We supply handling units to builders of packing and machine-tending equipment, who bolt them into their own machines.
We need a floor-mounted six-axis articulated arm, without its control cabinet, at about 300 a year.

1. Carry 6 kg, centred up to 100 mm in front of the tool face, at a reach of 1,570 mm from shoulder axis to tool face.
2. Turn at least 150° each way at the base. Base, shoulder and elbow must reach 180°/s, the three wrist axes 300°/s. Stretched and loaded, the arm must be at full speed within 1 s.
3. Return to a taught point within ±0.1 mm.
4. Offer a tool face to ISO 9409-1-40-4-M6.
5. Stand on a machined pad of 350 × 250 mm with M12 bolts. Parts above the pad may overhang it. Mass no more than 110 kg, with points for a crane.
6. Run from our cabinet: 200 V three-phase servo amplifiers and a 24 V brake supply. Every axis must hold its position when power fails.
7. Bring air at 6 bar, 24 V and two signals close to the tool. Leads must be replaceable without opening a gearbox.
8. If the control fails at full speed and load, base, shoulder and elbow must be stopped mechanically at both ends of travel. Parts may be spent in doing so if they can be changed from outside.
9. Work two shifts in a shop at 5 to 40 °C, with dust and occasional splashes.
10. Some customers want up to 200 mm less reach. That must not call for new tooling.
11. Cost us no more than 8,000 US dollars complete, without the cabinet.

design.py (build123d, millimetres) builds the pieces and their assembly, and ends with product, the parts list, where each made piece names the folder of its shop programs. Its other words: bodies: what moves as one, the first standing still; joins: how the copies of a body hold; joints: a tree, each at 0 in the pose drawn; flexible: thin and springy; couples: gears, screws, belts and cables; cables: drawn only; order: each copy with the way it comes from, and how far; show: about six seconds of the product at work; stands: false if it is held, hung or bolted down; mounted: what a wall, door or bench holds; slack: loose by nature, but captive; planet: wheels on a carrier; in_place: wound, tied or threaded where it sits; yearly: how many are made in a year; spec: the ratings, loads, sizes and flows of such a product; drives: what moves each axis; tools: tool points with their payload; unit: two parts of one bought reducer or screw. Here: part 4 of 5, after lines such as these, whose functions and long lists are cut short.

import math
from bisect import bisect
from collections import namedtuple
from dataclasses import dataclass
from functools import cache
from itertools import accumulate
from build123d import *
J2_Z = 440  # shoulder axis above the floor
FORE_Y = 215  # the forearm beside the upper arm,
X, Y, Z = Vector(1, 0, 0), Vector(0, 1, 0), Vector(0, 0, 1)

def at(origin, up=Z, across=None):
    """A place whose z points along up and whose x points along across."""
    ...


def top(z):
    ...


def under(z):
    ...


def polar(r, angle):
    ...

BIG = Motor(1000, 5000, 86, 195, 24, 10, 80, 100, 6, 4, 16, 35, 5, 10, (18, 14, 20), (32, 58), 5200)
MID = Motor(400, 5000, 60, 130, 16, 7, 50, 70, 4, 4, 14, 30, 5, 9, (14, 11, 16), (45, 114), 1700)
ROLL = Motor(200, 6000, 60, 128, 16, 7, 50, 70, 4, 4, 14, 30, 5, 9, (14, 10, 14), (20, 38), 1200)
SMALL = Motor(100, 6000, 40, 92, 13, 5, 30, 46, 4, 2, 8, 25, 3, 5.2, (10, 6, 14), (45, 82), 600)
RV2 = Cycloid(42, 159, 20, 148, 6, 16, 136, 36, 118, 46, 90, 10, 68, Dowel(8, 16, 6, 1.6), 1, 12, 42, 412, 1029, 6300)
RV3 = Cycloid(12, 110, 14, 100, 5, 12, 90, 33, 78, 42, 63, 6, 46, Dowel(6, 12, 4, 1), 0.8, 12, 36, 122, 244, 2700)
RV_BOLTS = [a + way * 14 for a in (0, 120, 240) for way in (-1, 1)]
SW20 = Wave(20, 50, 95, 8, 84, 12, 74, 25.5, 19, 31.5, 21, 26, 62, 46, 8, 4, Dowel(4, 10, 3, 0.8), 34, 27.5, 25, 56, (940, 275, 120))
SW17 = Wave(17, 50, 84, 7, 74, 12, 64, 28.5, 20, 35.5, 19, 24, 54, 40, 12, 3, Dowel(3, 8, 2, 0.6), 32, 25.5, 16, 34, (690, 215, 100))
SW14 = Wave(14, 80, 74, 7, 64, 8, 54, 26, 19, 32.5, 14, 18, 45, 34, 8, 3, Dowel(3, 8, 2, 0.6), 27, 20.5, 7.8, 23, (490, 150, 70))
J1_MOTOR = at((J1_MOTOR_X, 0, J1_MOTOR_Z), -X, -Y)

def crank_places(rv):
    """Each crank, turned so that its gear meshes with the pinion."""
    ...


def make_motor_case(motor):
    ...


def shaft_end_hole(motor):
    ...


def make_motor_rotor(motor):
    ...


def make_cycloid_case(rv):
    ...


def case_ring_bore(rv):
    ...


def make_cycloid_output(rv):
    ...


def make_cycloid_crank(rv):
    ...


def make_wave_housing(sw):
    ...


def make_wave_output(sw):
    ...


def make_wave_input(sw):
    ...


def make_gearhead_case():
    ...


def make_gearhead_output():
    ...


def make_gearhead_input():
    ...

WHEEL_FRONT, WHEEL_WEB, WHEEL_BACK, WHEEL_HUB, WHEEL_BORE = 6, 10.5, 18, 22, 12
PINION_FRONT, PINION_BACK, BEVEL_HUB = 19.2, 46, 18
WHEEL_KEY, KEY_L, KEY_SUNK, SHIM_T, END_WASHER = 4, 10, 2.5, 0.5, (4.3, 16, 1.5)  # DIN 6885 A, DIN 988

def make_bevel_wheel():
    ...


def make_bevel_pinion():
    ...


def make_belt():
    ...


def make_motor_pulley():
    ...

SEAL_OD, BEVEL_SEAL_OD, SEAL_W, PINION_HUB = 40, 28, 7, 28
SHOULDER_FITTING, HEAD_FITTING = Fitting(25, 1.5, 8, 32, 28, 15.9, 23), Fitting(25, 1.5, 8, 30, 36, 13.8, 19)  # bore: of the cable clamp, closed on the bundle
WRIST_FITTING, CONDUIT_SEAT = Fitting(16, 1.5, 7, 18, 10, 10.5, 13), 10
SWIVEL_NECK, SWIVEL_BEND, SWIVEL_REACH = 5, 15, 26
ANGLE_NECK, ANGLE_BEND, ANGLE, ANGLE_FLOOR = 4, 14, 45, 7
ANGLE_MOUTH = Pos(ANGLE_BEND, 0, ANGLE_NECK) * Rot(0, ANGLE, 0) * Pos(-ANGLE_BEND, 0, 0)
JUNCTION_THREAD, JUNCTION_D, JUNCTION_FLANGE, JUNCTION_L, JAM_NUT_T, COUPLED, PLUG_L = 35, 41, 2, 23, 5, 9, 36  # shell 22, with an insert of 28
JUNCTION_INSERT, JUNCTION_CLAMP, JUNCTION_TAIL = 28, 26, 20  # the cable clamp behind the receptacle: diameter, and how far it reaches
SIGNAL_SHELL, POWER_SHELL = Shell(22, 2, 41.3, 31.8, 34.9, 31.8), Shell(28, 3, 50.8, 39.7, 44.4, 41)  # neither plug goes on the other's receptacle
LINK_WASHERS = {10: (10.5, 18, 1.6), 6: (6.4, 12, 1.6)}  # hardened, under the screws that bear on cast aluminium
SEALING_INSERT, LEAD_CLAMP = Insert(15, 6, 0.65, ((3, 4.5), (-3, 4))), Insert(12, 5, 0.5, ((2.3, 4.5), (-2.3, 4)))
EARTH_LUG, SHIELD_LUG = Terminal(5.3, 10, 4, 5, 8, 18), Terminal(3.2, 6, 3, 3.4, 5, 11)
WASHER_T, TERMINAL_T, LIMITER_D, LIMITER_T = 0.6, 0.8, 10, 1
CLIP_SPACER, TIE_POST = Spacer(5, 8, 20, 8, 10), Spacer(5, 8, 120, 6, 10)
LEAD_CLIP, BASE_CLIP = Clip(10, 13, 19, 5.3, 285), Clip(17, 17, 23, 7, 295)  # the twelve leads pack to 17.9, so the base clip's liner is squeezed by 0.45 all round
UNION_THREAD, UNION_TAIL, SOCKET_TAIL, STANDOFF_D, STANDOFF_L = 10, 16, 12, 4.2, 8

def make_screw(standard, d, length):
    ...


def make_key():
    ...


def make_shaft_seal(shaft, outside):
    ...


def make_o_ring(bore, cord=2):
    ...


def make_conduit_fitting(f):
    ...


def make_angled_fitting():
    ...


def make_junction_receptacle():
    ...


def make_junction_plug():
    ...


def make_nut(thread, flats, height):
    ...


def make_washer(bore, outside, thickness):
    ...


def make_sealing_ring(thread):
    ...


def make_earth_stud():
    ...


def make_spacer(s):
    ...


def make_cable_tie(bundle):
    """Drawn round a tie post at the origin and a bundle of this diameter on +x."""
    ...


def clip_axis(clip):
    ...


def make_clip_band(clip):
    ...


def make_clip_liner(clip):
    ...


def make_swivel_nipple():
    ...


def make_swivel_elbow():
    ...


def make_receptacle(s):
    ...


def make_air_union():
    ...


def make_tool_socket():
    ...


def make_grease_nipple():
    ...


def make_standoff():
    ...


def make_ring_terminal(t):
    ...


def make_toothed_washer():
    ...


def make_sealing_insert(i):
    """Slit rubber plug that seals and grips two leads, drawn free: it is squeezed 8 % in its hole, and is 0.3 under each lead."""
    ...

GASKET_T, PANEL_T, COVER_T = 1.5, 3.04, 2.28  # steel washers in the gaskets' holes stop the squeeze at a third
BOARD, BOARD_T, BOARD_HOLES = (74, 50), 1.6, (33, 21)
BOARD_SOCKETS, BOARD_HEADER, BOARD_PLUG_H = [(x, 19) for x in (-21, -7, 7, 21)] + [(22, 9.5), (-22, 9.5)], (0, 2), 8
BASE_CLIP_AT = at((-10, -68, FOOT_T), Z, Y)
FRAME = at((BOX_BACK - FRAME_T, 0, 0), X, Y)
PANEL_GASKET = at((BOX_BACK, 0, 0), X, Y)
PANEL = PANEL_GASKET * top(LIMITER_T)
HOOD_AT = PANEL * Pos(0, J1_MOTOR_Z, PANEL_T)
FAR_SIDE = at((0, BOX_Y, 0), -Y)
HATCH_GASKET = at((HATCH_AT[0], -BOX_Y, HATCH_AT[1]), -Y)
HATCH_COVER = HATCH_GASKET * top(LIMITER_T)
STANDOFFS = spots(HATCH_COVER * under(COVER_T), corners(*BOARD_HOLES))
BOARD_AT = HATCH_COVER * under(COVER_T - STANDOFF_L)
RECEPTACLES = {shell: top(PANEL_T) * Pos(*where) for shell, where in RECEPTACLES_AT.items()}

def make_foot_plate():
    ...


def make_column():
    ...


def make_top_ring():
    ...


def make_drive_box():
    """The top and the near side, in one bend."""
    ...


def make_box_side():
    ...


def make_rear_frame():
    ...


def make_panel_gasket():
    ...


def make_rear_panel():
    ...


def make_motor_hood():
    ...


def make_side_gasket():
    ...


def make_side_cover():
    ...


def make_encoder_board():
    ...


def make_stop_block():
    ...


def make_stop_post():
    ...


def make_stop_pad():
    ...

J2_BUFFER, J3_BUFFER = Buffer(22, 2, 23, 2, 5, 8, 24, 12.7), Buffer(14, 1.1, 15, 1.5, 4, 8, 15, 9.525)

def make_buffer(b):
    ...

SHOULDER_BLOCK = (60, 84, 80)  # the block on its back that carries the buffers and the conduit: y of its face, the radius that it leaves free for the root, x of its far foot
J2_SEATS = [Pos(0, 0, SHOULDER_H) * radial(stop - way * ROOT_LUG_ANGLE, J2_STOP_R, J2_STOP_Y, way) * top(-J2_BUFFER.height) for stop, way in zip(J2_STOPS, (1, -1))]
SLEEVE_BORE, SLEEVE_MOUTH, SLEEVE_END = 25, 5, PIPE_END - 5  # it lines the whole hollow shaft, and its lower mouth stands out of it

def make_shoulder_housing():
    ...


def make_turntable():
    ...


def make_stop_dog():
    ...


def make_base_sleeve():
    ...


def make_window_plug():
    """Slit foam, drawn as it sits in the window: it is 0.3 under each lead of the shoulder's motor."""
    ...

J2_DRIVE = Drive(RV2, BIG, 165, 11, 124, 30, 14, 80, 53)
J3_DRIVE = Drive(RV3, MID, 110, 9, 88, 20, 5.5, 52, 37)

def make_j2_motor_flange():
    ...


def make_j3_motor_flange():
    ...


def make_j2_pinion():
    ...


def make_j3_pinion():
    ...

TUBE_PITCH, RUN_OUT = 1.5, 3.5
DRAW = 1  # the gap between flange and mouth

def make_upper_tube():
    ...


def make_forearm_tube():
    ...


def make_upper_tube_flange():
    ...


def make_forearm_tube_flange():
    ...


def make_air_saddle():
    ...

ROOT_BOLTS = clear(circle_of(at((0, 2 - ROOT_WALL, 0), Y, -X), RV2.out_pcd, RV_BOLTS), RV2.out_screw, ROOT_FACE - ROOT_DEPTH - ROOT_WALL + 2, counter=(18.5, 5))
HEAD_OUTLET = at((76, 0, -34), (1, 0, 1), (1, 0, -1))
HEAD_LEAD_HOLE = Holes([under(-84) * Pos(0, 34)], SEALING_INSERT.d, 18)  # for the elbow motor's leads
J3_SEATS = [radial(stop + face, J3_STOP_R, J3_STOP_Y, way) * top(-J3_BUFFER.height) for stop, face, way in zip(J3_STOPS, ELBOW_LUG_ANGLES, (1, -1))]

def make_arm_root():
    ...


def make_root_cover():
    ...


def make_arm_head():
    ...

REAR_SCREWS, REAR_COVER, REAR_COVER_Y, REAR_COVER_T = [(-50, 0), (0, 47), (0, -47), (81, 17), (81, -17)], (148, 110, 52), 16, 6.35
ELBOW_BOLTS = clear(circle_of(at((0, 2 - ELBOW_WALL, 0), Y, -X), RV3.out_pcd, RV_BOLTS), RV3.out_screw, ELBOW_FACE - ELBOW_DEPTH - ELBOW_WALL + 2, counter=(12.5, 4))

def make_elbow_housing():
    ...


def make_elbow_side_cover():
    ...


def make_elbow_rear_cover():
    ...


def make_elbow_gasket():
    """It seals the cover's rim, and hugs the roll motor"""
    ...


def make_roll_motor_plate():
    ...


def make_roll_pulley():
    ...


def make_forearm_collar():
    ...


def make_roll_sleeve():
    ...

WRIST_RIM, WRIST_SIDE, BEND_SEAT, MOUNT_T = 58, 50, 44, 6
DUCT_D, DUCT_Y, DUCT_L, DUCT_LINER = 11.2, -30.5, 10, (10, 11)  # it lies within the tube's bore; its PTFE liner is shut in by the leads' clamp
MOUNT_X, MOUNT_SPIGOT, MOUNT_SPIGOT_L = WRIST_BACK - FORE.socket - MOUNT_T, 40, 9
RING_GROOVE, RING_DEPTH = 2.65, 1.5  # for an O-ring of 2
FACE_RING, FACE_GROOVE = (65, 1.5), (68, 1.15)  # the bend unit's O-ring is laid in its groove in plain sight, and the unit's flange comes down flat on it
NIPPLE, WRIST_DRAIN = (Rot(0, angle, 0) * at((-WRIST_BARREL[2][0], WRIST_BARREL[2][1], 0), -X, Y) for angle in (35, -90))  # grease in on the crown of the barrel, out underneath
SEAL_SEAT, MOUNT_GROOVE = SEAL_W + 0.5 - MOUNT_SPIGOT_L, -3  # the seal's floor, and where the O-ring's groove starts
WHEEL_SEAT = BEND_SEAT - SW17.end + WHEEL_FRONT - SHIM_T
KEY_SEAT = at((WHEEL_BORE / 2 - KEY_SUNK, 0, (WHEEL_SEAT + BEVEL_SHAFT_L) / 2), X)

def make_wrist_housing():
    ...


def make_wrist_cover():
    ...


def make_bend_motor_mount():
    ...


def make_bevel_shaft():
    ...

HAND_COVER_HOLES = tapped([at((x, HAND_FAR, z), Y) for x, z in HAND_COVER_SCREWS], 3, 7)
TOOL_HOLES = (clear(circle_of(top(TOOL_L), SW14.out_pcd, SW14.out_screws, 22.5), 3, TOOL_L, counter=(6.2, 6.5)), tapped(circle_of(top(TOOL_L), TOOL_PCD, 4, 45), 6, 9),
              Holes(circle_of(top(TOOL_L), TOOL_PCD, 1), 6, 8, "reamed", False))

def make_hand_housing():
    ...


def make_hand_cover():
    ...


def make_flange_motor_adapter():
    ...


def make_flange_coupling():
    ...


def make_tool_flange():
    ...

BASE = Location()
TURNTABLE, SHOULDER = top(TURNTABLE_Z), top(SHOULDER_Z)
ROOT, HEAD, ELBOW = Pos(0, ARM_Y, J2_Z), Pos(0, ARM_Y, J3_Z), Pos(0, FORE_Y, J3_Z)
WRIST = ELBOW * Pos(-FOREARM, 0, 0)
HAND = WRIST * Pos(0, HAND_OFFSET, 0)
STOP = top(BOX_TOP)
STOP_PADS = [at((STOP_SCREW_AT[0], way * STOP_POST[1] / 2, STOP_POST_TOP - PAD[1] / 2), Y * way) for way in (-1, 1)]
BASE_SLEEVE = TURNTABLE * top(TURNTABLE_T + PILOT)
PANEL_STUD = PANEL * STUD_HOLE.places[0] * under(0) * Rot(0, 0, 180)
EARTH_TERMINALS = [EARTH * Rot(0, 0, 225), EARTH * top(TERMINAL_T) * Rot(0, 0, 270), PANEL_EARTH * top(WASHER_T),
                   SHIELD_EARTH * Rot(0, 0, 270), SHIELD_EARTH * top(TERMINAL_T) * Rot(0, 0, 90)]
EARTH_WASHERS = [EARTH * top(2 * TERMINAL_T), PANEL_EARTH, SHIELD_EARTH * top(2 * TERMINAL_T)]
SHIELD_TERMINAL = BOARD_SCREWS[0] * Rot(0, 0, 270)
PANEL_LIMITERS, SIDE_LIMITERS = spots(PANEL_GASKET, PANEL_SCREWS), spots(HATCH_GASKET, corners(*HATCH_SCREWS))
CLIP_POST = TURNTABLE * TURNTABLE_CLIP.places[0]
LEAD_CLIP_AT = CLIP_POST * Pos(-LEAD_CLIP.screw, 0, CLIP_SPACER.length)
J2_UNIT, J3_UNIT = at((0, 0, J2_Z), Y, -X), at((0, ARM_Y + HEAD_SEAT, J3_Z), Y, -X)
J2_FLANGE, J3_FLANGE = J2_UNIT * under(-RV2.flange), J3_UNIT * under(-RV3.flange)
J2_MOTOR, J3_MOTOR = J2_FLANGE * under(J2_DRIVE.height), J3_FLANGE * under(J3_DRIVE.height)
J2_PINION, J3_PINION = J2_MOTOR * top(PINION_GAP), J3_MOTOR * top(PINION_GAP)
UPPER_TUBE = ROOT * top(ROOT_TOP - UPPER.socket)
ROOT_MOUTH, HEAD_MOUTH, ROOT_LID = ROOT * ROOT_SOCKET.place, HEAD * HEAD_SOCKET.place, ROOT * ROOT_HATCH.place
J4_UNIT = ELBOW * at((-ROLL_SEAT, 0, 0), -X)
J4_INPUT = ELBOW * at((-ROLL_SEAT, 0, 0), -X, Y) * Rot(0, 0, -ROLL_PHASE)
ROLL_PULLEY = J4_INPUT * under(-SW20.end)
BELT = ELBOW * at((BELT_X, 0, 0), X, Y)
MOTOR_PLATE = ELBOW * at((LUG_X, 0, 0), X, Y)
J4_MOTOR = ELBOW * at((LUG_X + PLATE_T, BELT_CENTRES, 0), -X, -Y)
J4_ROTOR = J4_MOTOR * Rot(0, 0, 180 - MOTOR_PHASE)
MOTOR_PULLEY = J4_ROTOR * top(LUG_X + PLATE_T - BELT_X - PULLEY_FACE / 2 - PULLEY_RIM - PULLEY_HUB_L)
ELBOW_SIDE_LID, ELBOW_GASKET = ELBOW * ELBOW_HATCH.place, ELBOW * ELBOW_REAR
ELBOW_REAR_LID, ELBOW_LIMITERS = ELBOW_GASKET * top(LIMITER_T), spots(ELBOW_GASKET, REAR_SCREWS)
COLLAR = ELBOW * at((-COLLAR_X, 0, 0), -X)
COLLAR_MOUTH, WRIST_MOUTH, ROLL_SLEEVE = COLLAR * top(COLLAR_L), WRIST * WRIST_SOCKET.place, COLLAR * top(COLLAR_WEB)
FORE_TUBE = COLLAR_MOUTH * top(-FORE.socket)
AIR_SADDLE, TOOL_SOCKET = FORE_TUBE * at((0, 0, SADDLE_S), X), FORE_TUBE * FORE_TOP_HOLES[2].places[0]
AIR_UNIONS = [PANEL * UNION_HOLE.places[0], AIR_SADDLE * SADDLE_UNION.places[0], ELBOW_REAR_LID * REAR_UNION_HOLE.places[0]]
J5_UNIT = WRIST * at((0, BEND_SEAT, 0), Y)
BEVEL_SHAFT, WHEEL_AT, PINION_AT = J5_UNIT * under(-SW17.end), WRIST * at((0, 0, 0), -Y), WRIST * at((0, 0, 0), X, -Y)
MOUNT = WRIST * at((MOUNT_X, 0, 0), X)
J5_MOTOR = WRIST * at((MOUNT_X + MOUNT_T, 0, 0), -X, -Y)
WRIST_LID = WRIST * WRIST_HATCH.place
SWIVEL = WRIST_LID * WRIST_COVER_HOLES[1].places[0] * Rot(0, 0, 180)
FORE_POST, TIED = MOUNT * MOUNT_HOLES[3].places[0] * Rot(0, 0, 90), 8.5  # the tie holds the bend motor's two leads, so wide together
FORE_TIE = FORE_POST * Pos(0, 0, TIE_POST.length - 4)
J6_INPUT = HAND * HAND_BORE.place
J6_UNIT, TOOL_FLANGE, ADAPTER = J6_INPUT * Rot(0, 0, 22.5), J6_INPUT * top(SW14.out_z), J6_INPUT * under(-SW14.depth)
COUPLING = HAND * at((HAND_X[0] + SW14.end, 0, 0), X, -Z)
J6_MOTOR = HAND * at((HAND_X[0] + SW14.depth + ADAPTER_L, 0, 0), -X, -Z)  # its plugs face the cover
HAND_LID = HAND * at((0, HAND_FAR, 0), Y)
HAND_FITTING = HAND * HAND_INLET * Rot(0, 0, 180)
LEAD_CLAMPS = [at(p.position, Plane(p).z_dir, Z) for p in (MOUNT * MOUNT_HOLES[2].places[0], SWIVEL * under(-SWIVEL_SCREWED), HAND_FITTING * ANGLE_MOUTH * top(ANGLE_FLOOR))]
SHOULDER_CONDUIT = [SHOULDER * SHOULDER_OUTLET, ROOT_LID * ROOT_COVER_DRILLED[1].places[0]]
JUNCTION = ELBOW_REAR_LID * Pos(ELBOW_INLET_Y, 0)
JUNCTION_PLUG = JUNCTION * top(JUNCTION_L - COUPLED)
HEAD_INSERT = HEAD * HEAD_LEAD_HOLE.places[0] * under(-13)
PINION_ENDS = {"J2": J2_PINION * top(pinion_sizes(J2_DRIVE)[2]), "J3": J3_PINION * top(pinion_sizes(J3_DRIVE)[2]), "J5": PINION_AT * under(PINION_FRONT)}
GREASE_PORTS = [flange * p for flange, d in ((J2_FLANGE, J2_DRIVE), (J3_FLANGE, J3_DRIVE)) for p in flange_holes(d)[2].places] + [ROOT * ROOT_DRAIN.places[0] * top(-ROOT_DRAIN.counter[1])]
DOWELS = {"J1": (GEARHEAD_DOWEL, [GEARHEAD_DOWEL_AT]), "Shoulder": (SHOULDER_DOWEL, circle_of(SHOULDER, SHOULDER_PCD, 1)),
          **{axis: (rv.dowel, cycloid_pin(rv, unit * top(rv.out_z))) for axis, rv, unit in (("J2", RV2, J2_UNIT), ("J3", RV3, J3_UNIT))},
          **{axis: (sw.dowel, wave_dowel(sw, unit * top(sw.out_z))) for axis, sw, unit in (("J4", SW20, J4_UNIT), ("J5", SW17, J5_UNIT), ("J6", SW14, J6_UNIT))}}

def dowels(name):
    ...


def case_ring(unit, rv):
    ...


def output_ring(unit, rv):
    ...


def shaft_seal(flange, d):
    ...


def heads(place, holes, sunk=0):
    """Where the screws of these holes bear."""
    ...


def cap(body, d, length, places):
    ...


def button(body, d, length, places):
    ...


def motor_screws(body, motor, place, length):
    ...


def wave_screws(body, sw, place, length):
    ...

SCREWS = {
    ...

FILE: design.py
    "J6 motor screw": motor_screws("hand", SMALL, J6_MOTOR, 10),
    "J6 unit screw": wave_screws("hand", SW14, J6_UNIT, 12),
    "Hand cover screw": button("hand", 3, 8, heads(HAND, HAND_COVER_HOLES, -COVER_T)),
    "Tool flange screw": cap("flange", 3, 16, heads(TOOL_FLANGE, TOOL_HOLES[0])),
}


def screws(name):
    s = SCREWS[name]
    return [(place, make_screw(s.standard, s.d, s.length)) for place in s.places]


Station = namedtuple("Station", "body point way side")
Lane = namedtuple("Lane", "d r angle")  # a cable's diameter, and where it lies in the bundle
LEAD_BEND, BUNDLE_BEND, SHOULDER_BEND, ELBOW_BEND, WRIST_BEND = 14.5, 22, 72, 62, 40
WRIST_SWING = 88  # radius about the bend axis on which the wrist's conduit clears the forearm
BASE_LANES = {"J2 power": Lane(7, 5.4, 302), "J2 encoder": Lane(4, 6.9, 210), "J3 power": Lane(4.5, 6.7, 70), "J3 encoder": Lane(4, 6.9, 106), "J4 power": Lane(4.5, 6.7, 246), "J4 encoder": Lane(4, 2.1, 220),
              "J5 power": Lane(4.5, 6.7, 357), "J5 encoder": Lane(4, 6.9, 33), "J6 power": Lane(4.5, 2.6, 25), "J6 encoder": Lane(4, 3.1, 120), "air": Lane(4, 6.9, 140), "tool": Lane(4, 5.2, 175)}
LANES = {"J2 power": Lane(7, 11.5, 270), "J2 encoder": Lane(4, 10.1, 237), "J3 power": Lane(4.5, 5.7, 64), "J3 encoder": Lane(4, 6, 107), "J4 power": Lane(4.5, 5.7, 253), "J4 encoder": Lane(4, 6, 296),
         "J5 power": Lane(4.5, 5.7, 339), "J5 encoder": Lane(4, 6, 22), "J6 power": Lane(4.5, 1.7, 18), "J6 encoder": Lane(4, 2.6, 178), "air": Lane(4, 6, 146), "tool": Lane(4, 6, 211)}

PARTED_Y = 3.5  # the shoulder motor's leads part from the rest in the sleeve, which leave it this far off the base axis
# Round the column's floor to the clip, as slack for the rear panel and the side cover; and from the clip in a free coil up to the base axis.
BASE_SLACK = [(100, 26, 59), (72, 35, 55), (40, 57, 42), (0, 70, 33), (-50, 50, 30), (-70, 0, 30), (-54, -47, 30)]
# Bights of the short leads in the drive box, as slack for the rear panel, which is drawn off over the base motor, and for the side cover.
BASE_BIGHTS = {"J1 power": [(90, -30, 31), (157, -56, 58), (149, 2, 72)], "J1 encoder": [(62, -42, 53), (146, -28, 49)], "shield": [(100, 60, 64), (100, 60, 30), (163, 60, 23)]}
RIBBON_BIGHT_X = 72
BASE_COIL = [(28, -62, 34), (57, -24, 54), (48, 21, 72), (12, 48, 74), (-30, 40, 75), (-41, 8, 83), (-18, -9, 103)]
COIL_R, COIL_START, COIL_PITCH, COIL_TURNS, COIL_END = 22, 30, 64, 3.5, 292  # the coil in the forearm tube, from the tube's root
WRIST_COIL_R, WRIST_COIL_PITCH, WRIST_COIL_TURNS, WRIST_COIL_ENTRY = 27, 5, 1.66, 16  # the coil in the wrist's pocket, and the radius by which the leads swing into it
WRIST_CRANK = [(WRIST_COIL_R, 12, 0), (5, 48, 1), (-10, 10, 2), (0, 0, 14), (0, 0, 21)]  # corners from its end in to the bend axis: outward, onward, up
ELBOW_LANES = {"J4 power": Lane(4.5, 4.7, 244), "J4 encoder": Lane(4, 4.9, 295), "J5 power": Lane(4.5, 4.7, 347), "J5 encoder": Lane(4, 4.9, 38), "J6 encoder": Lane(4, 4.9, 90),
               "air": Lane(4, 4.9, 141), "tool": Lane(4, 4.9, 193), "J6 power": Lane(4.5, 0, 0)}
FORE_LANES = {"J5 power": Lane(4.5, 4.8, 180), "J5 encoder": Lane(4, 4.8, 240), "air": Lane(4, 4.8, 0), "tool": Lane(4, 4.8, 300), "J6 power": Lane(4.5, 4.8, 120), "J6 encoder": Lane(4, 4.8, 60)}


def point(place, x=0, y=0, z=0):
    return (place * Pos(x, y, z)).position


def course(body, *points, bend=LEAD_BEND, side=(0.1, 0.2, 1)):
    """Stations along straight runs from point to point, with a bend at each corner."""
    points = [Vector(p) for p in points]
    ways = [(b - a).normalized() for a, b in zip(points, points[1:])]
    side = (Vector(side) - ways[0] * ways[0].dot(Vector(side))).normalized()
    stations = [Station(body, points[0], ways[0], side)]
    for corner, u, v in zip(points[1:], ways, ways[1:]):
        angle, axis = u.get_angle(v), Axis((0, 0, 0), u.cross(v))
        spoke, steps = u.cross(axis.direction) * bend, math.ceil(angle / 32)
        centre = corner - u * bend * math.tan(math.radians(angle / 2)) - spoke
        stations += [Station(body, centre + spoke.rotate(axis, a), u.rotate(axis, a), side.rotate(axis, a)) for a in (angle * k / steps for k in range(steps + 1))]
        side = stations[-1].side
    stations.append(Station(body, points[-1], ways[-1], side))
    return [s for s, before in zip(stations, [None, *stations]) if not before or (s.point - before.point).length > 1.5]


def coil(body, points, ways, step=15):
    """Stations along a smooth curve through points, which starts and ends along ways."""
    curve = Edge.make_spline([Vector(p) for p in points], [way.normalized() for way in ways], scale=False)
    count = math.ceil(curve.length / step)
    return [Station(body, curve @ (k / count), curve % (k / count), None) for k in range(count + 1)]


def backward(stations):
    return [s._replace(way=-s.way) for s in stations[::-1]]


def run(stations, body, *points, bend=BUNDLE_BEND):
    """The bundle goes on, on this body, without a twist."""
    return stations + course(body, *points, bend=bend, side=stations[-1].side)


def lane(stations, lane):
    u, v = polar(lane.r, lane.angle)
    return [s._replace(point=s.point + s.side * u + s.way.cross(s.side) * v) for s in stations]


def plug(motor, place, which, x=0, y=0, z=0):
    """A point on a motor's power (0) or encoder (1) plug, measured from the middle of its outer face."""
    return point(place, x, y - motor.frame / 2 - motor.plug[1], z - motor.plugs_at[which])


def cable(d, finish, stations):
    return {"d": d, "finish": finish, "through": [[s.body, [round(c, 2) for c in s.point], [round(c, 4) for c in s.way]] for s in stations]}


def harness():
    (outlet, root), head = SHOULDER_CONDUIT, HEAD * HEAD_OUTLET
    seat, head_seat, cables = SHOULDER_FITTING.length - CONDUIT_SEAT, HEAD_FITTING.length - CONDUIT_SEAT, []
    signal, power = (PANEL * RECEPTACLES[shell] * top(-14) for shell in (SIGNAL_SHELL, POWER_SHELL))

    # The shoulder's conduit swings out and comes back on the shoulder axis, where it turns in its fitting.
    apart = point(outlet) - point(root) + Y * (point(root).Y - point(outlet).Y)
    swing, wide = point(outlet, z=68), point(root) + apart.normalized() * (2 * SHOULDER_BEND + 2)
    wide = Vector(wide.X, swing.Y + (2 * SHOULDER_BEND + 2 - apart.length) * 1.1, wide.Z)
    far = wide.Y + SHOULDER_BEND + 30
    shoulder_loop = course("shoulder", point(outlet, z=seat), swing, wide, (wide.X, far, wide.Z), (0, far, J2_Z), point(root, z=seat), bend=SHOULDER_BEND)
    shoulder_loop[-1] = shoulder_loop[-1]._replace(body="upper arm")

    # The elbow's conduit is 660 long: it keeps a radius of three diameters with the forearm thrown right back.
    inlet = JUNCTION_PLUG * top(PLUG_L - CONDUIT_SEAT)
    elbow_loop = course("upper arm", point(head, z=head_seat), point(head, z=head_seat + 68), (261, 110, 1142), (402, 640, 1057), point(inlet, z=57), point(inlet), bend=ELBOW_BEND)
    elbow_loop[-4:] = [s._replace(body="elbow") for s in elbow_loop[-3:]]  # this end is free to follow the elbow

    def through(stations, loop):
        side, out = stations[-1].side, []
        for s, before in zip(loop, [stations[-1], *loop]):
            if (angle := before.way.get_angle(s.way)) > 0.01:
                side = side.rotate(Axis((0, 0, 0), before.way.cross(s.way)), angle)
            out.append(s._replace(side=side))
        return stations + out

    # The harness is clamped on both sides of each axis and twists in between, by less than the 360 degrees a metre that its torsion-rated leads allow.
    # Free lengths: base axis 570, from clip to clip; roll axis 800, from the elbow's clamp to the tie and the mount's grommet; bend axis 390, from there to the grommet in the swivel.
    clip, turn = point(BASE_CLIP_AT, z=clip_axis(BASE_CLIP)), point(outlet, z=-1 - SHOULDER_BLOCK[0])
    rising = course("base", (0, 0, SLEEVE_END + 5), (0, 0, SLEEVE_END + 30), side=X)
    in_base = coil("base", [*BASE_SLACK, clip - X * 9], [-X, X]) + coil("base", [clip + X * 9, *BASE_COIL, (0, 0, SLEEVE_END - 3)], [X, Z])
    in_base = backward(through(backward(rising), backward(in_base)))
    to_head = course("shoulder", (0, PARTED_Y, 305), (0, PARTED_Y, 338), turn, point(outlet, z=-10), bend=BUNDLE_BEND, side=X)
    to_head = run(through(to_head, shoulder_loop), "upper arm", point(root, z=-9), point(ROOT, y=2), point(ROOT, y=2, z=110), bend=28)
    to_head = run(to_head, "upper arm", point(HEAD, z=-260), point(HEAD, z=-220))
    to_elbow = through(run(to_head, "upper arm", point(HEAD, z=-160), point(HEAD, z=-110), point(head, z=-20), bend=50), elbow_loop)[len(to_head):]
    # The coil in the forearm tube also gives the slack with which the elbow's cover and the wrist come off, and union and socket are connected outside their holes.
    clamp, steps = JUNCTION * top(-JUNCTION_TAIL), round(8 * COIL_TURNS)
    turns = [point(FORE_TUBE, *polar(COIL_R * min(k / 8, 1), 45 * k), COIL_START + COIL_PITCH * k / 8) for k in range(5, steps - 1)]
    to_roll = course("elbow", point(clamp), point(clamp, z=-2)) + course("elbow", point(ELBOW, -2), point(ELBOW, -6))
    to_forearm = through(to_roll, coil("forearm", [point(ROLL_SLEEVE), *turns, point(FORE_TUBE, *polar(COIL_R, 360 * COIL_TURNS), COIL_END)], [-X, -X]))

    def source(name):
        """Where a lead starts, on a receptacle, the board or the union, and its first corner."""
        if "encoder" in name:
            x, y = BOARD_SOCKETS[int(name[1]) - 1]
            return [point(BOARD_AT, x, y, BOARD_T + BOARD_PLUG_H), point(BOARD_AT, x, y, 45 - y / 2)]
        start = point(AIR_UNIONS[0], z=-UNION_TAIL) if name == "air" else point(signal if name == "tool" else power, *polar(BASE_LANES[name].r, BASE_LANES[name].angle))
        return [start, start - X * 18]

    def from_base(name, stations):
        bundle, (start, corner) = lane(in_base, BASE_LANES[name]), source(name)
        return coil("base", [start, corner, bundle[0].point], [corner - start, bundle[0].way])[:-1] + bundle + stations

    def add_cable(name, d, stations):
        cables.append(cable(d, "black plastic" if name == "air" else "black rubber", stations))

    # J1 and J2
    end = plug(BIG, J1_MOTOR, 0)
    add_cable("J1 power", 7, course("base", point(power, -14, -4), point(power, -14, -4, -30), *BASE_BIGHTS["J1 power"], end + Y * 3, bend=22))
    end = plug(BIG, J1_MOTOR, 1)
    start, corner = source("J1 encoder")
    add_cable("J1 encoder", 4, course("base", start, corner, *BASE_BIGHTS["J1 encoder"], end - X * 4 - Z * 35, end - X * 4, bend=12.5))
    high = point(LEAD_CLIP_AT, z=clip_axis(LEAD_CLIP)).Z
    for name, which in (("J2 power", 0), ("J2 encoder", 1)):
        x, y = polar(LANES[name].r, LANES[name].angle)
        end = plug(BIG, J2_MOTOR, which) + X * x
        add_cable(name, LANES[name].d, from_base(name, course("shoulder", (x, y + PARTED_Y, 305), (x, y + PARTED_Y, high), (x, end.Y, high), end, bend=22)))

    # J3, out of the head under its motor
    for name, which in (("J3 power", 0), ("J3 encoder", 1)):
        x = SEALING_INSERT.leads[which][0]
        end, hole = plug(MID, J3_MOTOR, which) + X * x, point(HEAD * HEAD_LEAD_HOLE.places[0], x)
        stations = lane(to_head, LANES[name]) + course("upper arm", hole - Z * 25, (hole.X, hole.Y, end.Z - 15.5), end - Z * 15.5, end)
        add_cable(name, LANES[name].d, from_base(name, stations))

    # The rest ends in the plug behind the elbow, and starts again in the clamp of its receptacle; the air hose leaves the slit conduit for a union beside it.
    for name, elbow_lane in ELBOW_LANES.items():
        stations = lane(to_head, LANES[name]) + lane(to_elbow, elbow_lane)
        if name == "air":
            stations = stations[:-3] + course("elbow", point(AIR_UNIONS[2], z=40), point(AIR_UNIONS[2], z=7))
        add_cable(name, elbow_lane.d, from_base(name, stations))

    # J4, once round inside the elbow, so that its cover can be drawn off over the motor
    for name, which, y, x in (("J4 power", 0, 3, 8), ("J4 encoder", 1, -3, 16)):
        start, end = point(clamp, y, 9.7), plug(ROLL, J4_MOTOR, which, ROLL.plug[0] / 2, 4)
        bight = [(x, start.Y, start.Z), (x, FORE_Y - 45, start.Z), (x, FORE_Y - 39, end.Z + 3), (end.X, FORE_Y + 15, end.Z)]
        add_cable(name, LANES[name].d, course("elbow", start, *bight, end, bend=3 * LANES[name].d + 0.3))

    # along the forearm
    def in_forearm(name):
        return lane(to_forearm, FORE_LANES[name])

    def onward(stations, *points):
        return stations + course("forearm", stations[-1].point, *points)[1:]

    air = course("elbow", point(AIR_UNIONS[2], z=-UNION_TAIL), point(AIR_UNIONS[2], z=-UNION_TAIL - 2)) + in_forearm("air")[2:]
    for name, stations, end in (("air", air, point(AIR_UNIONS[1], z=-UNION_TAIL)), ("tool", in_forearm("tool"), point(TOOL_SOCKET, z=-SOCKET_TAIL))):
        add_cable(name, 4, onward(stations, Vector(end.X, *tuple(stations[-1].point)[1:]), end))
    for name, which, x in (("J5 power", 0, 10.25), ("J5 encoder", 1, 6)):
        end, tie = plug(SMALL, J5_MOTOR, which, 0, 3, -SMALL.plug[2] / 2), point(FORE_TIE, x)
        past = [] if which else course("forearm", end + Vector(37, 0, -6), end + Vector(23, 0, -6))  # the encoder's plug
        add_cable(name, LANES[name].d, in_forearm(name) + course("forearm", tie + X * 8, tie - X * 3) + past + course("forearm", end + X * 2, end)[1:])

    # J6: past the bend motor to the grommet in its mount, round the wrist's pocket, out through the swivel's grommet, round the wrist and into the hand.
    # The swivel turns the inner end of the coil, which winds and unwinds like a clock spring between radii of 23 and 32: the leads bend a little all along it.
    mouth, out = HAND_FITTING * ANGLE_MOUTH, SWIVEL_NECK + SWIVEL_BEND
    run_out = (WRIST_SWING - (point(HAND).X - point(mouth).X)) / math.sin(math.radians(ANGLE))
    sweep = course("hand", point(SWIVEL, SWIVEL_BEND + 2, 0, out), point(SWIVEL, WRIST_SWING, 0, out), point(mouth, z=run_out), point(mouth, z=ANGLE_FLOOR), bend=WRIST_BEND)
    pocket, joined = WRIST * at((0, DUCT_Y, 0), -Y), math.degrees(math.asin(WRIST_COIL_ENTRY / (WRIST_COIL_R + WRIST_COIL_ENTRY)))
    wound = [pocket * Rot(0, 0, joined + 360 * n) * top(0.5 + WRIST_COIL_PITCH * n) for n in (WRIST_COIL_TURNS * k / 40 for k in range(41))]
    in_wrist = course("forearm", point(pocket, 160), point(pocket, MOUNT_X + MOUNT_T), side=Z)
    in_wrist = run(in_wrist, "forearm", point(pocket, MOUNT_X), point(pocket, WRIST_COIL_R / math.cos(math.radians(joined))), point(pocket, *polar(WRIST_COIL_R, joined)), bend=WRIST_COIL_ENTRY)
    in_wrist += [Station("forearm", point(p, WRIST_COIL_R), (point(p, 0, 2 * math.pi * WRIST_COIL_R, WRIST_COIL_PITCH) - point(p)).normalized(), Plane(p).x_dir) for p in wound[1:-1]]
    in_wrist += course("forearm", point(wound[-1], WRIST_COIL_R), *(point(wound[-1], *corner) for corner in WRIST_CRANK), bend=15, side=Plane(wound[-1]).x_dir)
    for name, which in (("J6 power", 0), ("J6 encoder", 1)):
        z = LEAD_CLAMP.leads[which][0]
        end, side = plug(SMALL, J6_MOTOR, which, math.copysign(SMALL.plug[0] / 2, -z), 3), Z * math.copysign(21, z)
        inside = lane(in_wrist, Lane(0, z, 0))
        outside = course("hand", point(SWIVEL), point(SWIVEL, z=out), sweep[0].point, bend=SWIVEL_BEND)[1:-1] + sweep[1:-1]
        knee, floor = (point(HAND_FITTING, 1, 0, h) + Z * z for h in (ANGLE_NECK + ANGLE_BEND * math.tan(math.radians(ANGLE / 2)) + 1, -13.4))
        last = course("hand", point(mouth, z=4) + Z * z, knee, floor, floor + X * 28, end + side - Y * 48, end + side, end, bend=13.6)
        add_cable(name, LANES[name].d, in_forearm(name) + inside + [s._replace(point=s.point + Z * z) for s in outside] + last)

    corner, header = point(signal, z=-8), point(BOARD_AT, *BOARD_HEADER, BOARD_T + BOARD_PLUG_H)
    before = header + Y * 12
    bight = [(corner.X, corner.Y, header.Z), (RIBBON_BIGHT_X, corner.Y, header.Z), (RIBBON_BIGHT_X, before.Y, header.Z)]
    add_cable("encoder ribbon", 1.3, course("base", point(signal), corner, *bight, before, header, bend=6))

    def crimp(place, t):
        return point(place, t.end, 0, t.barrel / 2 + 0.1), point(place, t.end + 12, 0, t.barrel / 2 + 0.1)

    # Protective earth: from the power receptacle to the foot, and from there to the rear panel
    lugs = [crimp(place, EARTH_LUG) for place in EARTH_TERMINALS]
    for points in ([point(power, 0, -14), (143, 30, 50), (143, -56, 38), (106, -56, 31), *lugs[0][::-1]], [*lugs[1], (128, -52, 24), (154, -52, 26), (154, 15.5, 29), *lugs[2][::-1]]):
        cables.append(cable(3, "green plastic", course("base", *points, bend=9.5)))

    # Braids for the shields, to their own screw in the foot: from the encoder board and from the power receptacle, each with a bight for taking its cover off
    for points in ([*crimp(SHIELD_TERMINAL, SHIELD_LUG), (158, -52, 113), (158, -52, 68), (118, -62, 64), (118, -62, 48), (163, -62, 48), (163, -40, 22), lugs[3][0]],
                   [point(power, 14, -6), point(power, 14, -6, -14), *BASE_BIGHTS["shield"], lugs[4][0]]):
        cables.append(cable(2, "tin", course("base", *points, bend=6.5)))
    return cables + [cable(f.conduit, finish, loop) for f, finish, loop in ((SHOULDER_FITTING, "dark grey plastic", shoulder_loop), (HEAD_FITTING, "dark grey plastic", elbow_loop),
                                                                           (WRIST_FITTING, "grey plastic", sweep))]


if __name__ == "__main__":
    big_case, big_rotor, small_case, small_rotor = make_motor_case(BIG), make_motor_rotor(BIG), make_motor_case(SMALL), make_motor_rotor(SMALL)
    j2_crank, j3_crank, seal, fitting = make_cycloid_crank(RV2), make_cycloid_crank(RV3), make_shaft_seal(PINION_HUB, SEAL_OD), make_conduit_fitting(SHOULDER_FITTING)
    upper_flange, forearm_flange, pad = make_upper_tube_flange(), make_forearm_tube_flange(), make_stop_pad()
    union, standoff, j2_buffer, j3_buffer = make_air_union(), make_standoff(), make_buffer(J2_BUFFER), make_buffer(J3_BUFFER)
    terminal, washer, limiter, port_ring = make_ring_terminal(EARTH_LUG), make_toothed_washer(), make_washer(5.3, LIMITER_D, LIMITER_T), make_sealing_ring(6)
    root_washer, elbow_washer, lead_clamp = make_washer(*LINK_WASHERS[10]), make_washer(*LINK_WASHERS[6]), make_sealing_insert(LEAD_CLAMP)
    assembly = Compound(children=[
        BASE * make_foot_plate(),  # Foot plate-1
        BASE * make_column(),  # Column-1
        BASE * make_top_ring(),  # Top ring-1
        BASE * make_drive_box(),  # Drive box-1
        FAR_SIDE * make_box_side(),  # Box side-1
        FRAME * make_rear_frame(),  # Rear frame-1
        STOP * make_stop_block(),  # Stop block-1
        STOP * make_stop_post(),  # Stop post-1
        *[place * pad for place in STOP_PADS],  # Stop pad
        *[place * terminal for place in EARTH_TERMINALS],  # Earth terminal
        *[place * washer for place in EARTH_WASHERS],  # Earth washer
        PANEL_STUD * make_earth_stud(),  # Earth stud-1
        EARTH_TERMINALS[2] * top(TERMINAL_T) * make_nut(5, 8, 4.7),  # Earth nut-1
        BASE_CLIP_AT * make_clip_band(BASE_CLIP),  # Base clip-1
        BASE_CLIP_AT * make_clip_liner(BASE_CLIP),  # Base clip liner-1
        *[place * limiter for place in PANEL_LIMITERS],  # Panel washer
        *[place * limiter for place in SIDE_LIMITERS],  # Side washer
        PANEL_GASKET * make_panel_gasket(),  # Panel gasket-1
        PANEL * make_rear_panel(),  # Rear panel-1
        PANEL * RECEPTACLES[POWER_SHELL] * make_receptacle(POWER_SHELL),  # Receptacle-1
        PANEL * RECEPTACLES[SIGNAL_SHELL] * make_receptacle(SIGNAL_SHELL),  # Signal receptacle-1
        *[place * union for place in AIR_UNIONS],  # Air union
        AIR_UNIONS[0] * under(-PANEL_T) * make_nut(UNION_THREAD, 16, 5),  # Union nut-1
        HOOD_AT * make_motor_hood(),  # Motor hood-1
        HATCH_GASKET * make_side_gasket(),  # Side gasket-1
        HATCH_COVER * make_side_cover(),  # Side cover-1
        *[place * standoff for place in STANDOFFS],  # Standoff
        BOARD_AT * make_encoder_board(),  # Encoder board-1
        SHIELD_TERMINAL * make_ring_terminal(SHIELD_LUG),  # Shield terminal-1
        BASE * make_gearhead_case(),  # J1 gearhead case-1
        BASE * make_gearhead_output(),  # J1 gearhead output-1
        J1_MOTOR * make_gearhead_input(),  # J1 gearhead input-1
        J1_MOTOR * big_case,  # J1 motor-1
        J1_MOTOR * big_rotor,  # J1 motor rotor-1
        TURNTABLE * make_turntable(),  # Turntable-1
        TURNTABLE * make_stop_dog(),  # Stop dog-1
        BASE_SLEEVE * make_base_sleeve(),  # Base sleeve-1
        CLIP_POST * make_spacer(CLIP_SPACER),  # Clip spacer-1
        LEAD_CLIP_AT * make_clip_band(LEAD_CLIP),  # Lead clip-1
        LEAD_CLIP_AT * make_clip_liner(LEAD_CLIP),  # Lead clip liner-1
        SHOULDER * make_window_plug(),  # Window plug-1
        SHOULDER * make_shoulder_housing(),  # Shoulder housing-1
        *[SHOULDER * place * j2_buffer for place in J2_SEATS],  # J2 buffer
        J2_UNIT * make_cycloid_case(RV2),  # J2 reducer case-1
        J2_UNIT * make_cycloid_output(RV2),  # J2 reducer output-1
        *[J2_UNIT * place * j2_crank for place in crank_places(RV2)],  # J2 reducer crank
        case_ring(J2_UNIT, RV2) * make_o_ring(case_ring_bore(RV2)),  # J2 case O-ring-1
        output_ring(J2_UNIT, RV2) * make_o_ring(RV2.out - 3),  # J2 output O-ring-1
        J2_FLANGE * make_j2_motor_flange(),  # J2 motor flange-1
        shaft_seal(J2_FLANGE, J2_DRIVE) * seal,  # Shaft seal-1
        J2_MOTOR * big_case,  # J2 motor-1
        J2_MOTOR * big_rotor,  # J2 motor rotor-1
        J2_PINION * make_j2_pinion(),  # J2 pinion-1
        PINION_ENDS["J2"] * make_sealing_ring(shaft_end_hole(BIG).d),  # J2 pinion ring-1
        *[place * port_ring for place in GREASE_PORTS],  # Plug ring
        ROOT * make_arm_root(),  # Arm root-1
        *[place * root_washer for place in heads(ROOT, ROOT_BOLTS)],  # Root washer
        ROOT_LID * make_root_cover(),  # Root cover-1
        *[place * fitting for place in SHOULDER_CONDUIT],  # Shoulder fitting
        UPPER_TUBE * make_upper_tube(),  # Upper tube-1
        *[place * top(DRAW) * upper_flange for place in (ROOT_MOUTH, HEAD_MOUTH)],  # Upper tube flange
        HEAD * make_arm_head(),  # Arm head-1
        HEAD * HEAD_OUTLET * make_conduit_fitting(HEAD_FITTING),  # Head fitting-1
        *[HEAD * place * j3_buffer for place in J3_SEATS],  # J3 buffer
        HEAD_INSERT * make_sealing_insert(SEALING_INSERT),  # Sealing insert-1
        J3_UNIT * make_cycloid_case(RV3),  # J3 reducer case-1
        J3_UNIT * make_cycloid_output(RV3),  # J3 reducer output-1
        *[J3_UNIT * place * j3_crank for place in crank_places(RV3)],  # J3 reducer crank
        case_ring(J3_UNIT, RV3) * make_o_ring(case_ring_bore(RV3)),  # J3 case O-ring-1
        output_ring(J3_UNIT, RV3) * make_o_ring(RV3.out - 3),  # J3 output O-ring-1
        J3_FLANGE * make_j3_motor_flange(),  # J3 motor flange-1
        shaft_seal(J3_FLANGE, J3_DRIVE) * seal,  # Shaft seal-2
        J3_MOTOR * make_motor_case(MID),  # J3 motor-1
        J3_MOTOR * make_motor_rotor(MID),  # J3 motor rotor-1
        J3_PINION * make_j3_pinion(),  # J3 pinion-1
        PINION_ENDS["J3"] * make_sealing_ring(shaft_end_hole(MID).d),  # J3 pinion ring-1
        ELBOW * make_elbow_housing(),  # Elbow housing-1
        *[place * elbow_washer for place in heads(ELBOW, ELBOW_BOLTS)],  # Elbow washer
        ELBOW_GASKET * make_elbow_gasket(),  # Elbow gasket-1
        *[place * limiter for place in ELBOW_LIMITERS],  # Elbow cover washer
        ELBOW_SIDE_LID * make_elbow_side_cover(),  # Elbow side cover-1
        ELBOW_REAR_LID * make_elbow_rear_cover(),  # Elbow rear cover-1
        JUNCTION * make_junction_receptacle(),  # Elbow receptacle-1
        JUNCTION * top(REAR_COVER_T) * make_nut(JUNCTION_THREAD, JUNCTION_D, JAM_NUT_T),  # Jam nut-1
        JUNCTION_PLUG * make_junction_plug(),  # Elbow plug-1
        J4_UNIT * make_wave_housing(SW20),  # J4 reducer housing-1
        J4_UNIT * make_wave_output(SW20),  # J4 reducer output-1
        J4_INPUT * make_wave_input(SW20),  # J4 reducer input-1
        ROLL_PULLEY * make_roll_pulley(),  # Roll pulley-1
        BELT * make_belt(),  # Roll belt-1
        MOTOR_PULLEY * make_motor_pulley(),  # Motor pulley-1
        MOTOR_PLATE * make_roll_motor_plate(),  # Roll motor plate-1
        J4_MOTOR * make_motor_case(ROLL),  # J4 motor-1
        J4_ROTOR * make_motor_rotor(ROLL),  # J4 motor rotor-1
        COLLAR * make_forearm_collar(),  # Forearm collar-1
        ROLL_SLEEVE * make_roll_sleeve(),  # Roll sleeve-1
        FORE_TUBE * make_forearm_tube(),  # Forearm tube-1
        *[place * top(DRAW) * forearm_flange for place in (COLLAR_MOUTH, WRIST_MOUTH)],  # Forearm tube flange
        AIR_SADDLE * make_air_saddle(),  # Air saddle-1
        TOOL_SOCKET * make_tool_socket(),  # Tool socket-1
        WRIST * make_wrist_housing(),  # Wrist housing-1
        WRIST * NIPPLE * make_grease_nipple(),  # Grease nipple-1
        WRIST_LID * make_wrist_cover(),  # Wrist cover-1
        SWIVEL * make_swivel_nipple(),  # Swivel nipple-1
        SWIVEL * make_swivel_elbow(),  # Swivel elbow-1
        MOUNT * make_bend_motor_mount(),  # Bend motor mount-1
        MOUNT * top(MOUNT_GROOVE - RING_GROOVE / 2) * make_o_ring(MOUNT_SPIGOT - 2 * RING_DEPTH),  # Mount O-ring-1
        MOUNT * under(SEAL_SEAT) * make_shaft_seal(BEVEL_HUB, BEVEL_SEAL_OD),  # Bevel seal-1
        MOUNT * Pos(0, -DUCT_Y, -DUCT_L) * make_washer(*DUCT_LINER, DUCT_L + MOUNT_T - LEAD_CLAMP.length),  # Duct liner-1

        *[place * lead_clamp for place in LEAD_CLAMPS],  # Lead grommet
        FORE_POST * make_spacer(TIE_POST),  # Tie post-1
        FORE_TIE * make_cable_tie(TIED),  # Forearm tie-1
        J5_MOTOR * small_case,  # J5 motor-1
        J5_MOTOR * small_rotor,  # J5 motor rotor-1
        PINION_AT * make_bevel_pinion(),  # Bevel pinion-1
        J5_MOTOR * top(SMALL.shaft_l) * make_washer(4, SMALL.shaft, SHIM_T),  # Pinion shim-1
        PINION_ENDS["J5"] * make_sealing_ring(shaft_end_hole(SMALL).d),  # J5 pinion ring-1
        WHEEL_AT * make_bevel_wheel(),  # Bevel wheel-1
        BEVEL_SHAFT * make_bevel_shaft(),  # Bevel shaft-1
        BEVEL_SHAFT * top(WHEEL_SEAT) * make_washer(WHEEL_BORE, 18, SHIM_T),  # Wheel shim-1
        BEVEL_SHAFT * KEY_SEAT * make_key(),  # Wheel key-1
        WHEEL_AT * top(WHEEL_BACK) * make_washer(*END_WASHER),  # Wheel washer-1
        J5_UNIT * top(-FACE_GROOVE[1] / 2) * make_o_ring(*FACE_RING),  # J5 O-ring-1
        J5_UNIT * make_wave_housing(SW17),  # J5 reducer housing-1
        J5_UNIT * make_wave_output(SW17),  # J5 reducer output-1
        J5_UNIT * make_wave_input(SW17),  # J5 reducer input-1
        HAND * make_hand_housing(),  # Hand housing-1
        HAND_LID * make_hand_cover(),  # Hand cover-1
        HAND_FITTING * make_angled_fitting(),  # Hand fitting-1
        J6_UNIT * make_wave_housing(SW14),  # J6 reducer housing-1
        J6_UNIT * make_wave_output(SW14),  # J6 reducer output-1
        J6_INPUT * make_wave_input(SW14),  # J6 reducer input-1
        COUPLING * make_flange_coupling(),  # Flange coupling-1
        ADAPTER * make_flange_motor_adapter(),  # Flange motor adapter-1
        J6_MOTOR * small_case,  # J6 motor-1
        J6_MOTOR * small_rotor,  # J6 motor rotor-1
        TOOL_FLANGE * make_tool_flange(),  # Tool flange-1
        *[place * pin for place, pin in dowels("J1")],  # J1 dowel
        *[place * pin for place, pin in dowels("Shoulder")],  # Shoulder dowel
        *[place * pin for place, pin in dowels("J2")],  # J2 dowel
        *[place * pin for place, pin in dowels("J3")],  # J3 dowel
        *[place * pin for place, pin in dowels("J4")],  # J4 dowel
        *[place * pin for place, pin in dowels("J5")],  # J5 dowel
        *[place * pin for place, pin in dowels("J6")],  # J6 dowel
        *[place * screw for place, screw in screws("Earth screw")],  # Earth screw
        *[place * screw for place, screw in screws("Base clip screw")],  # Base clip screw
        *[place * screw for place, screw in screws("Gearhead screw")],  # Gearhead screw
        *[place * screw for place, screw in screws("J1 motor screw")],  # J1 motor screw
        *[place * screw for place, screw in screws("Receptacle screw")],  # Receptacle screw
        *[place * screw for place, screw in screws("Panel screw")],  # Panel screw
        *[place * screw for place, screw in screws("Hood screw")],  # Hood screw
        *[place * screw for place, screw in screws("Board screw")],  # Board screw
        *[place * screw for place, screw in screws("Side cover screw")],  # Side cover screw
        *[place * screw for place, screw in screws("Turntable screw")],  # Turntable screw
        *[place * screw for place, screw in screws("Stop screw")],  # Stop screw
        *[place * screw for place, screw in screws("Base sleeve screw")],  # Base sleeve screw
        *[place * screw for place, screw in screws("Clip screw")],  # Clip screw
        *[place * screw for place, screw in screws("Shoulder screw")],  # Shoulder screw
        *[place * screw for place, screw in screws("J2 buffer screw")],  # J2 buffer screw
        *[place * screw for place, screw in screws("J2 case screw")],  # J2 case screw
        *[place * screw for place, screw in screws("J2 motor screw")],  # J2 motor screw
        *[place * screw for place, screw in screws("J2 pinion screw")],  # J2 pinion screw
        *[place * screw for place, screw in screws("J2 grease plug")],  # J2 grease plug
        *[place * screw for place, screw in screws("Root screw")],  # Root screw
        *[place * screw for place, screw in screws("J2 drain plug")],  # J2 drain plug
        *[place * screw for place, screw in screws("Root cover screw")],  # Root cover screw
        *[place * screw for place, screw in screws("Root flange screw")],  # Root flange screw
        *[place * screw for place, screw in screws("Root cross screw")],  # Root cross screw
        *[place * screw for place, screw in screws("Head flange screw")],  # Head flange screw
        *[place * screw for place, screw in screws("Head cross screw")],  # Head cross screw
        *[place * screw for place, screw in screws("J3 buffer screw")],  # J3 buffer screw
        *[place * screw for place, screw in screws("J3 case screw")],  # J3 case screw
        *[place * screw for place, screw in screws("J3 motor screw")],  # J3 motor screw
        *[place * screw for place, screw in screws("J3 pinion screw")],  # J3 pinion screw
        *[place * screw for place, screw in screws("J3 grease plug")],  # J3 grease plug
        *[place * screw for place, screw in screws("Elbow screw")],  # Elbow screw
        *[place * screw for place, screw in screws("J3 drain plug")],  # J3 drain plug
        *[place * screw for place, screw in screws("Elbow pad screw")],  # Elbow pad screw
        *[place * screw for place, screw in screws("J4 unit screw")],  # J4 unit screw
        *[place * screw for place, screw in screws("Roll pulley screw")],  # Roll pulley screw
        *[place * screw for place, screw in screws("J4 motor screw")],  # J4 motor screw
        *[place * screw for place, screw in screws("Pulley set screw")],  # Pulley set screw
        *[place * screw for place, screw in screws("Motor plate screw")],  # Motor plate screw
        *[place * screw for place, screw in screws("Elbow side screw")],  # Elbow side screw
        *[place * screw for place, screw in screws("Elbow rear screw")],  # Elbow rear screw
        *[place * screw for place, screw in screws("Collar screw")],  # Collar screw
        *[place * screw for place, screw in screws("Roll sleeve screw")],  # Roll sleeve screw
        *[place * screw for place, screw in screws("Collar flange screw")],  # Collar flange screw
        *[place * screw for place, screw in screws("Collar cross screw")],  # Collar cross screw
        *[place * screw for place, screw in screws("Wrist flange screw")],  # Wrist flange screw
        *[place * screw for place, screw in screws("Wrist cross screw")],  # Wrist cross screw
        *[place * screw for place, screw in screws("Saddle screw")],  # Saddle screw
        *[place * screw for place, screw in screws("J5 unit screw")],  # J5 unit screw
        *[place * screw for place, screw in screws("Bevel shaft screw")],  # Bevel shaft screw
        *[place * screw for place, screw in screws("Wheel screw")],  # Wheel screw
        *[place * screw for place, screw in screws("J5 motor screw")],  # J5 motor screw
        *[place * screw for place, screw in screws("J5 pinion screw")],  # J5 pinion screw
        *[place * screw for place, screw in screws("Mount screw")],  # Mount screw
        *[place * screw for place, screw in screws("J5 drain plug")],  # J5 drain plug
        *[place * screw for place, screw in screws("Wrist cover screw")],  # Wrist cover screw
        *[place * screw for place, screw in screws("Hand screw")],  # Hand screw
        *[place * screw for place, screw in screws("Coupling screw")],  # Coupling screw
        *[place * screw for place, screw in screws("Adapter screw")],  # Adapter screw
        *[place * screw for place, screw in screws("J6 motor screw")],  # J6 motor screw
        *[place * screw for place, screw in screws("J6 unit screw")],  # J6 unit screw
        *[place * screw for place, screw in screws("Hand cover screw")],  # Hand cover screw
        *[place * screw for place, screw in screws("Tool flange screw")],  # Tool flange screw
    ])

# ---------------------------------------------------------------- the product
RED, WHITE, BLACK, GREY, LIGHT, DARK = "#c8141c paint", "#eef2f5 paint", "#242424 paint", "#7b8187 paint", "#b9c2cb paint", "#4a4d50 paint"
STEEL, C45, ALU, CAST = "mild steel S235", "steel C45", "aluminium 6061-T6", "aluminium A356"
SHEET_ALU, S355 = "aluminium 5052-H32", "structural steel S355"
MADE = {
    "Foot plate": (STEEL, BLACK), "Column": (STEEL, BLACK), "Top ring": (STEEL, BLACK), "Drive box": (STEEL, BLACK), "Box side": (STEEL, BLACK), "Rear frame": (STEEL, BLACK),
    "Stop block": (S355, BLACK), "Stop pad": ("rubber NBR", "black rubber"), "Panel gasket": ("foam", "black rubber"), "Side gasket": ("foam", "black rubber"),
    "Rear panel": (STEEL, LIGHT), "Side cover": (STEEL, LIGHT), "Motor hood": ("PA12", "black plastic"), "Encoder board": ("FR4", "green plastic"),
    "Turntable": ("aluminium 7075-T6", "aluminium"), "Base sleeve": ("acetal (POM)", "white plastic"), "Shoulder housing": ("ductile iron", RED),
    "J2 motor flange": (C45, GREY), "J2 pinion": ("case-hardening steel 16MnCr5", "steel"), "Arm root": (CAST, RED), "Root cover": (ALU, RED),
    "Upper tube": (ALU, WHITE), "Upper tube flange": (ALU, WHITE), "Arm head": (CAST, RED), "J3 motor flange": (C45, GREY), "J3 pinion": ("case-hardening steel 16MnCr5", "steel"),
    "Elbow housing": (CAST, RED), "Elbow side cover": (ALU, RED), "Elbow rear cover": (SHEET_ALU, DARK), "Roll pulley": (ALU, "aluminium"), "Roll motor plate": (ALU, "aluminium"),
    "Forearm collar": (ALU, RED), "Roll sleeve": ("acetal (POM)", "white plastic"), "Forearm tube": (ALU, WHITE), "Forearm tube flange": (ALU, WHITE), "Air saddle": ("PA12", "black plastic"),
    "Wrist housing": (CAST, RED), "Wrist cover": (ALU, RED), "Bend motor mount": (ALU, "aluminium"), "Bevel shaft": (C45, "blackened steel"),
    "Hand housing": (ALU, RED), "Hand cover": (SHEET_ALU, RED), "Flange coupling": (C45, "blackened steel"), "Flange motor adapter": (ALU, "aluminium"), "Tool flange": (C45, "blackened steel"),
    "Stop post": (S355, "blackened steel"), "Stop dog": (C45, "zinc steel"), "Elbow gasket": ("foam", "black rubber"), "Window plug": ("foam", "black rubber"),
    "J2 buffer": ("aluminium 6063-T6", "aluminium"), "J3 buffer": ("aluminium 6063-T6", "aluminium"),
}
COUNTS = {"Stop pad": 2, "Standoff": 4, "J2 buffer": 2, "J3 buffer": 2, "Upper tube flange": 2, "Forearm tube flange": 2, "J2 reducer crank": 3, "J3 reducer crank": 3,
          "Panel washer": len(PANEL_LIMITERS), "Side washer": len(SIDE_LIMITERS), "Elbow cover washer": len(ELBOW_LIMITERS), "Root washer": len(RV_BOLTS), "Elbow washer": len(RV_BOLTS),
          **{f"{name} dowel": len(places) for name, (_, places) in DOWELS.items()},
          **{name: len(s.places) for name, s in SCREWS.items()}}


def copies(*names):
    """Every copy of these pieces; a name that ends in a number is one copy."""
    return [c for name in names for c in ([name] if name.rsplit("-")[-1].isdigit() or name[0] == "@" else [f"{name}-{k + 1}" for k in range(COUNTS.get(name, 1))])]


def xyz(v):
    return [round(c, 4) for c in v]


def way_of(place):
    return Plane(place).z_dir


def female(*groups):
    return [{"male": False, "d": g.d, "pitch": g.pitch, "from": xyz(p.position), "to": xyz(point(p, z=-g.depth))} for g in groups for p in g.places]


def male(d, pitch, length, undercut=0):
    return [{"male": True, "d": d, "pitch": pitch, "from": [0, 0, -undercut], "to": [0, 0, -length]}]


def tapped_through(d, pitch, length):
    return [{"male": False, "d": d, "pitch": pitch, "from": [0, 0, 0], "to": [0, 0, length]}]


def tube_threads(name, t):
    """A tube and its flange, with the threads by which they are screwed together."""
    low, high = t.socket, t.socket + DRAW + t.ring_t + 1
    ends = [{"male": True, "d": t.thread, "pitch": TUBE_PITCH, "from": [0, 0, a], "to": [0, 0, b]} for a, b in ((low, high), (t.length - low, t.length - high))]
    return {name: {**made(name), "threads": ends}, f"{name} flange": {**made(f"{name} flange"), "threads": tapped_through(t.thread, TUBE_PITCH, t.ring_t)}}


def made(name):
    return {"folder": name.lower().replace(" ", "_"), "material": MADE[name][0], "finish": MADE[name][1]}
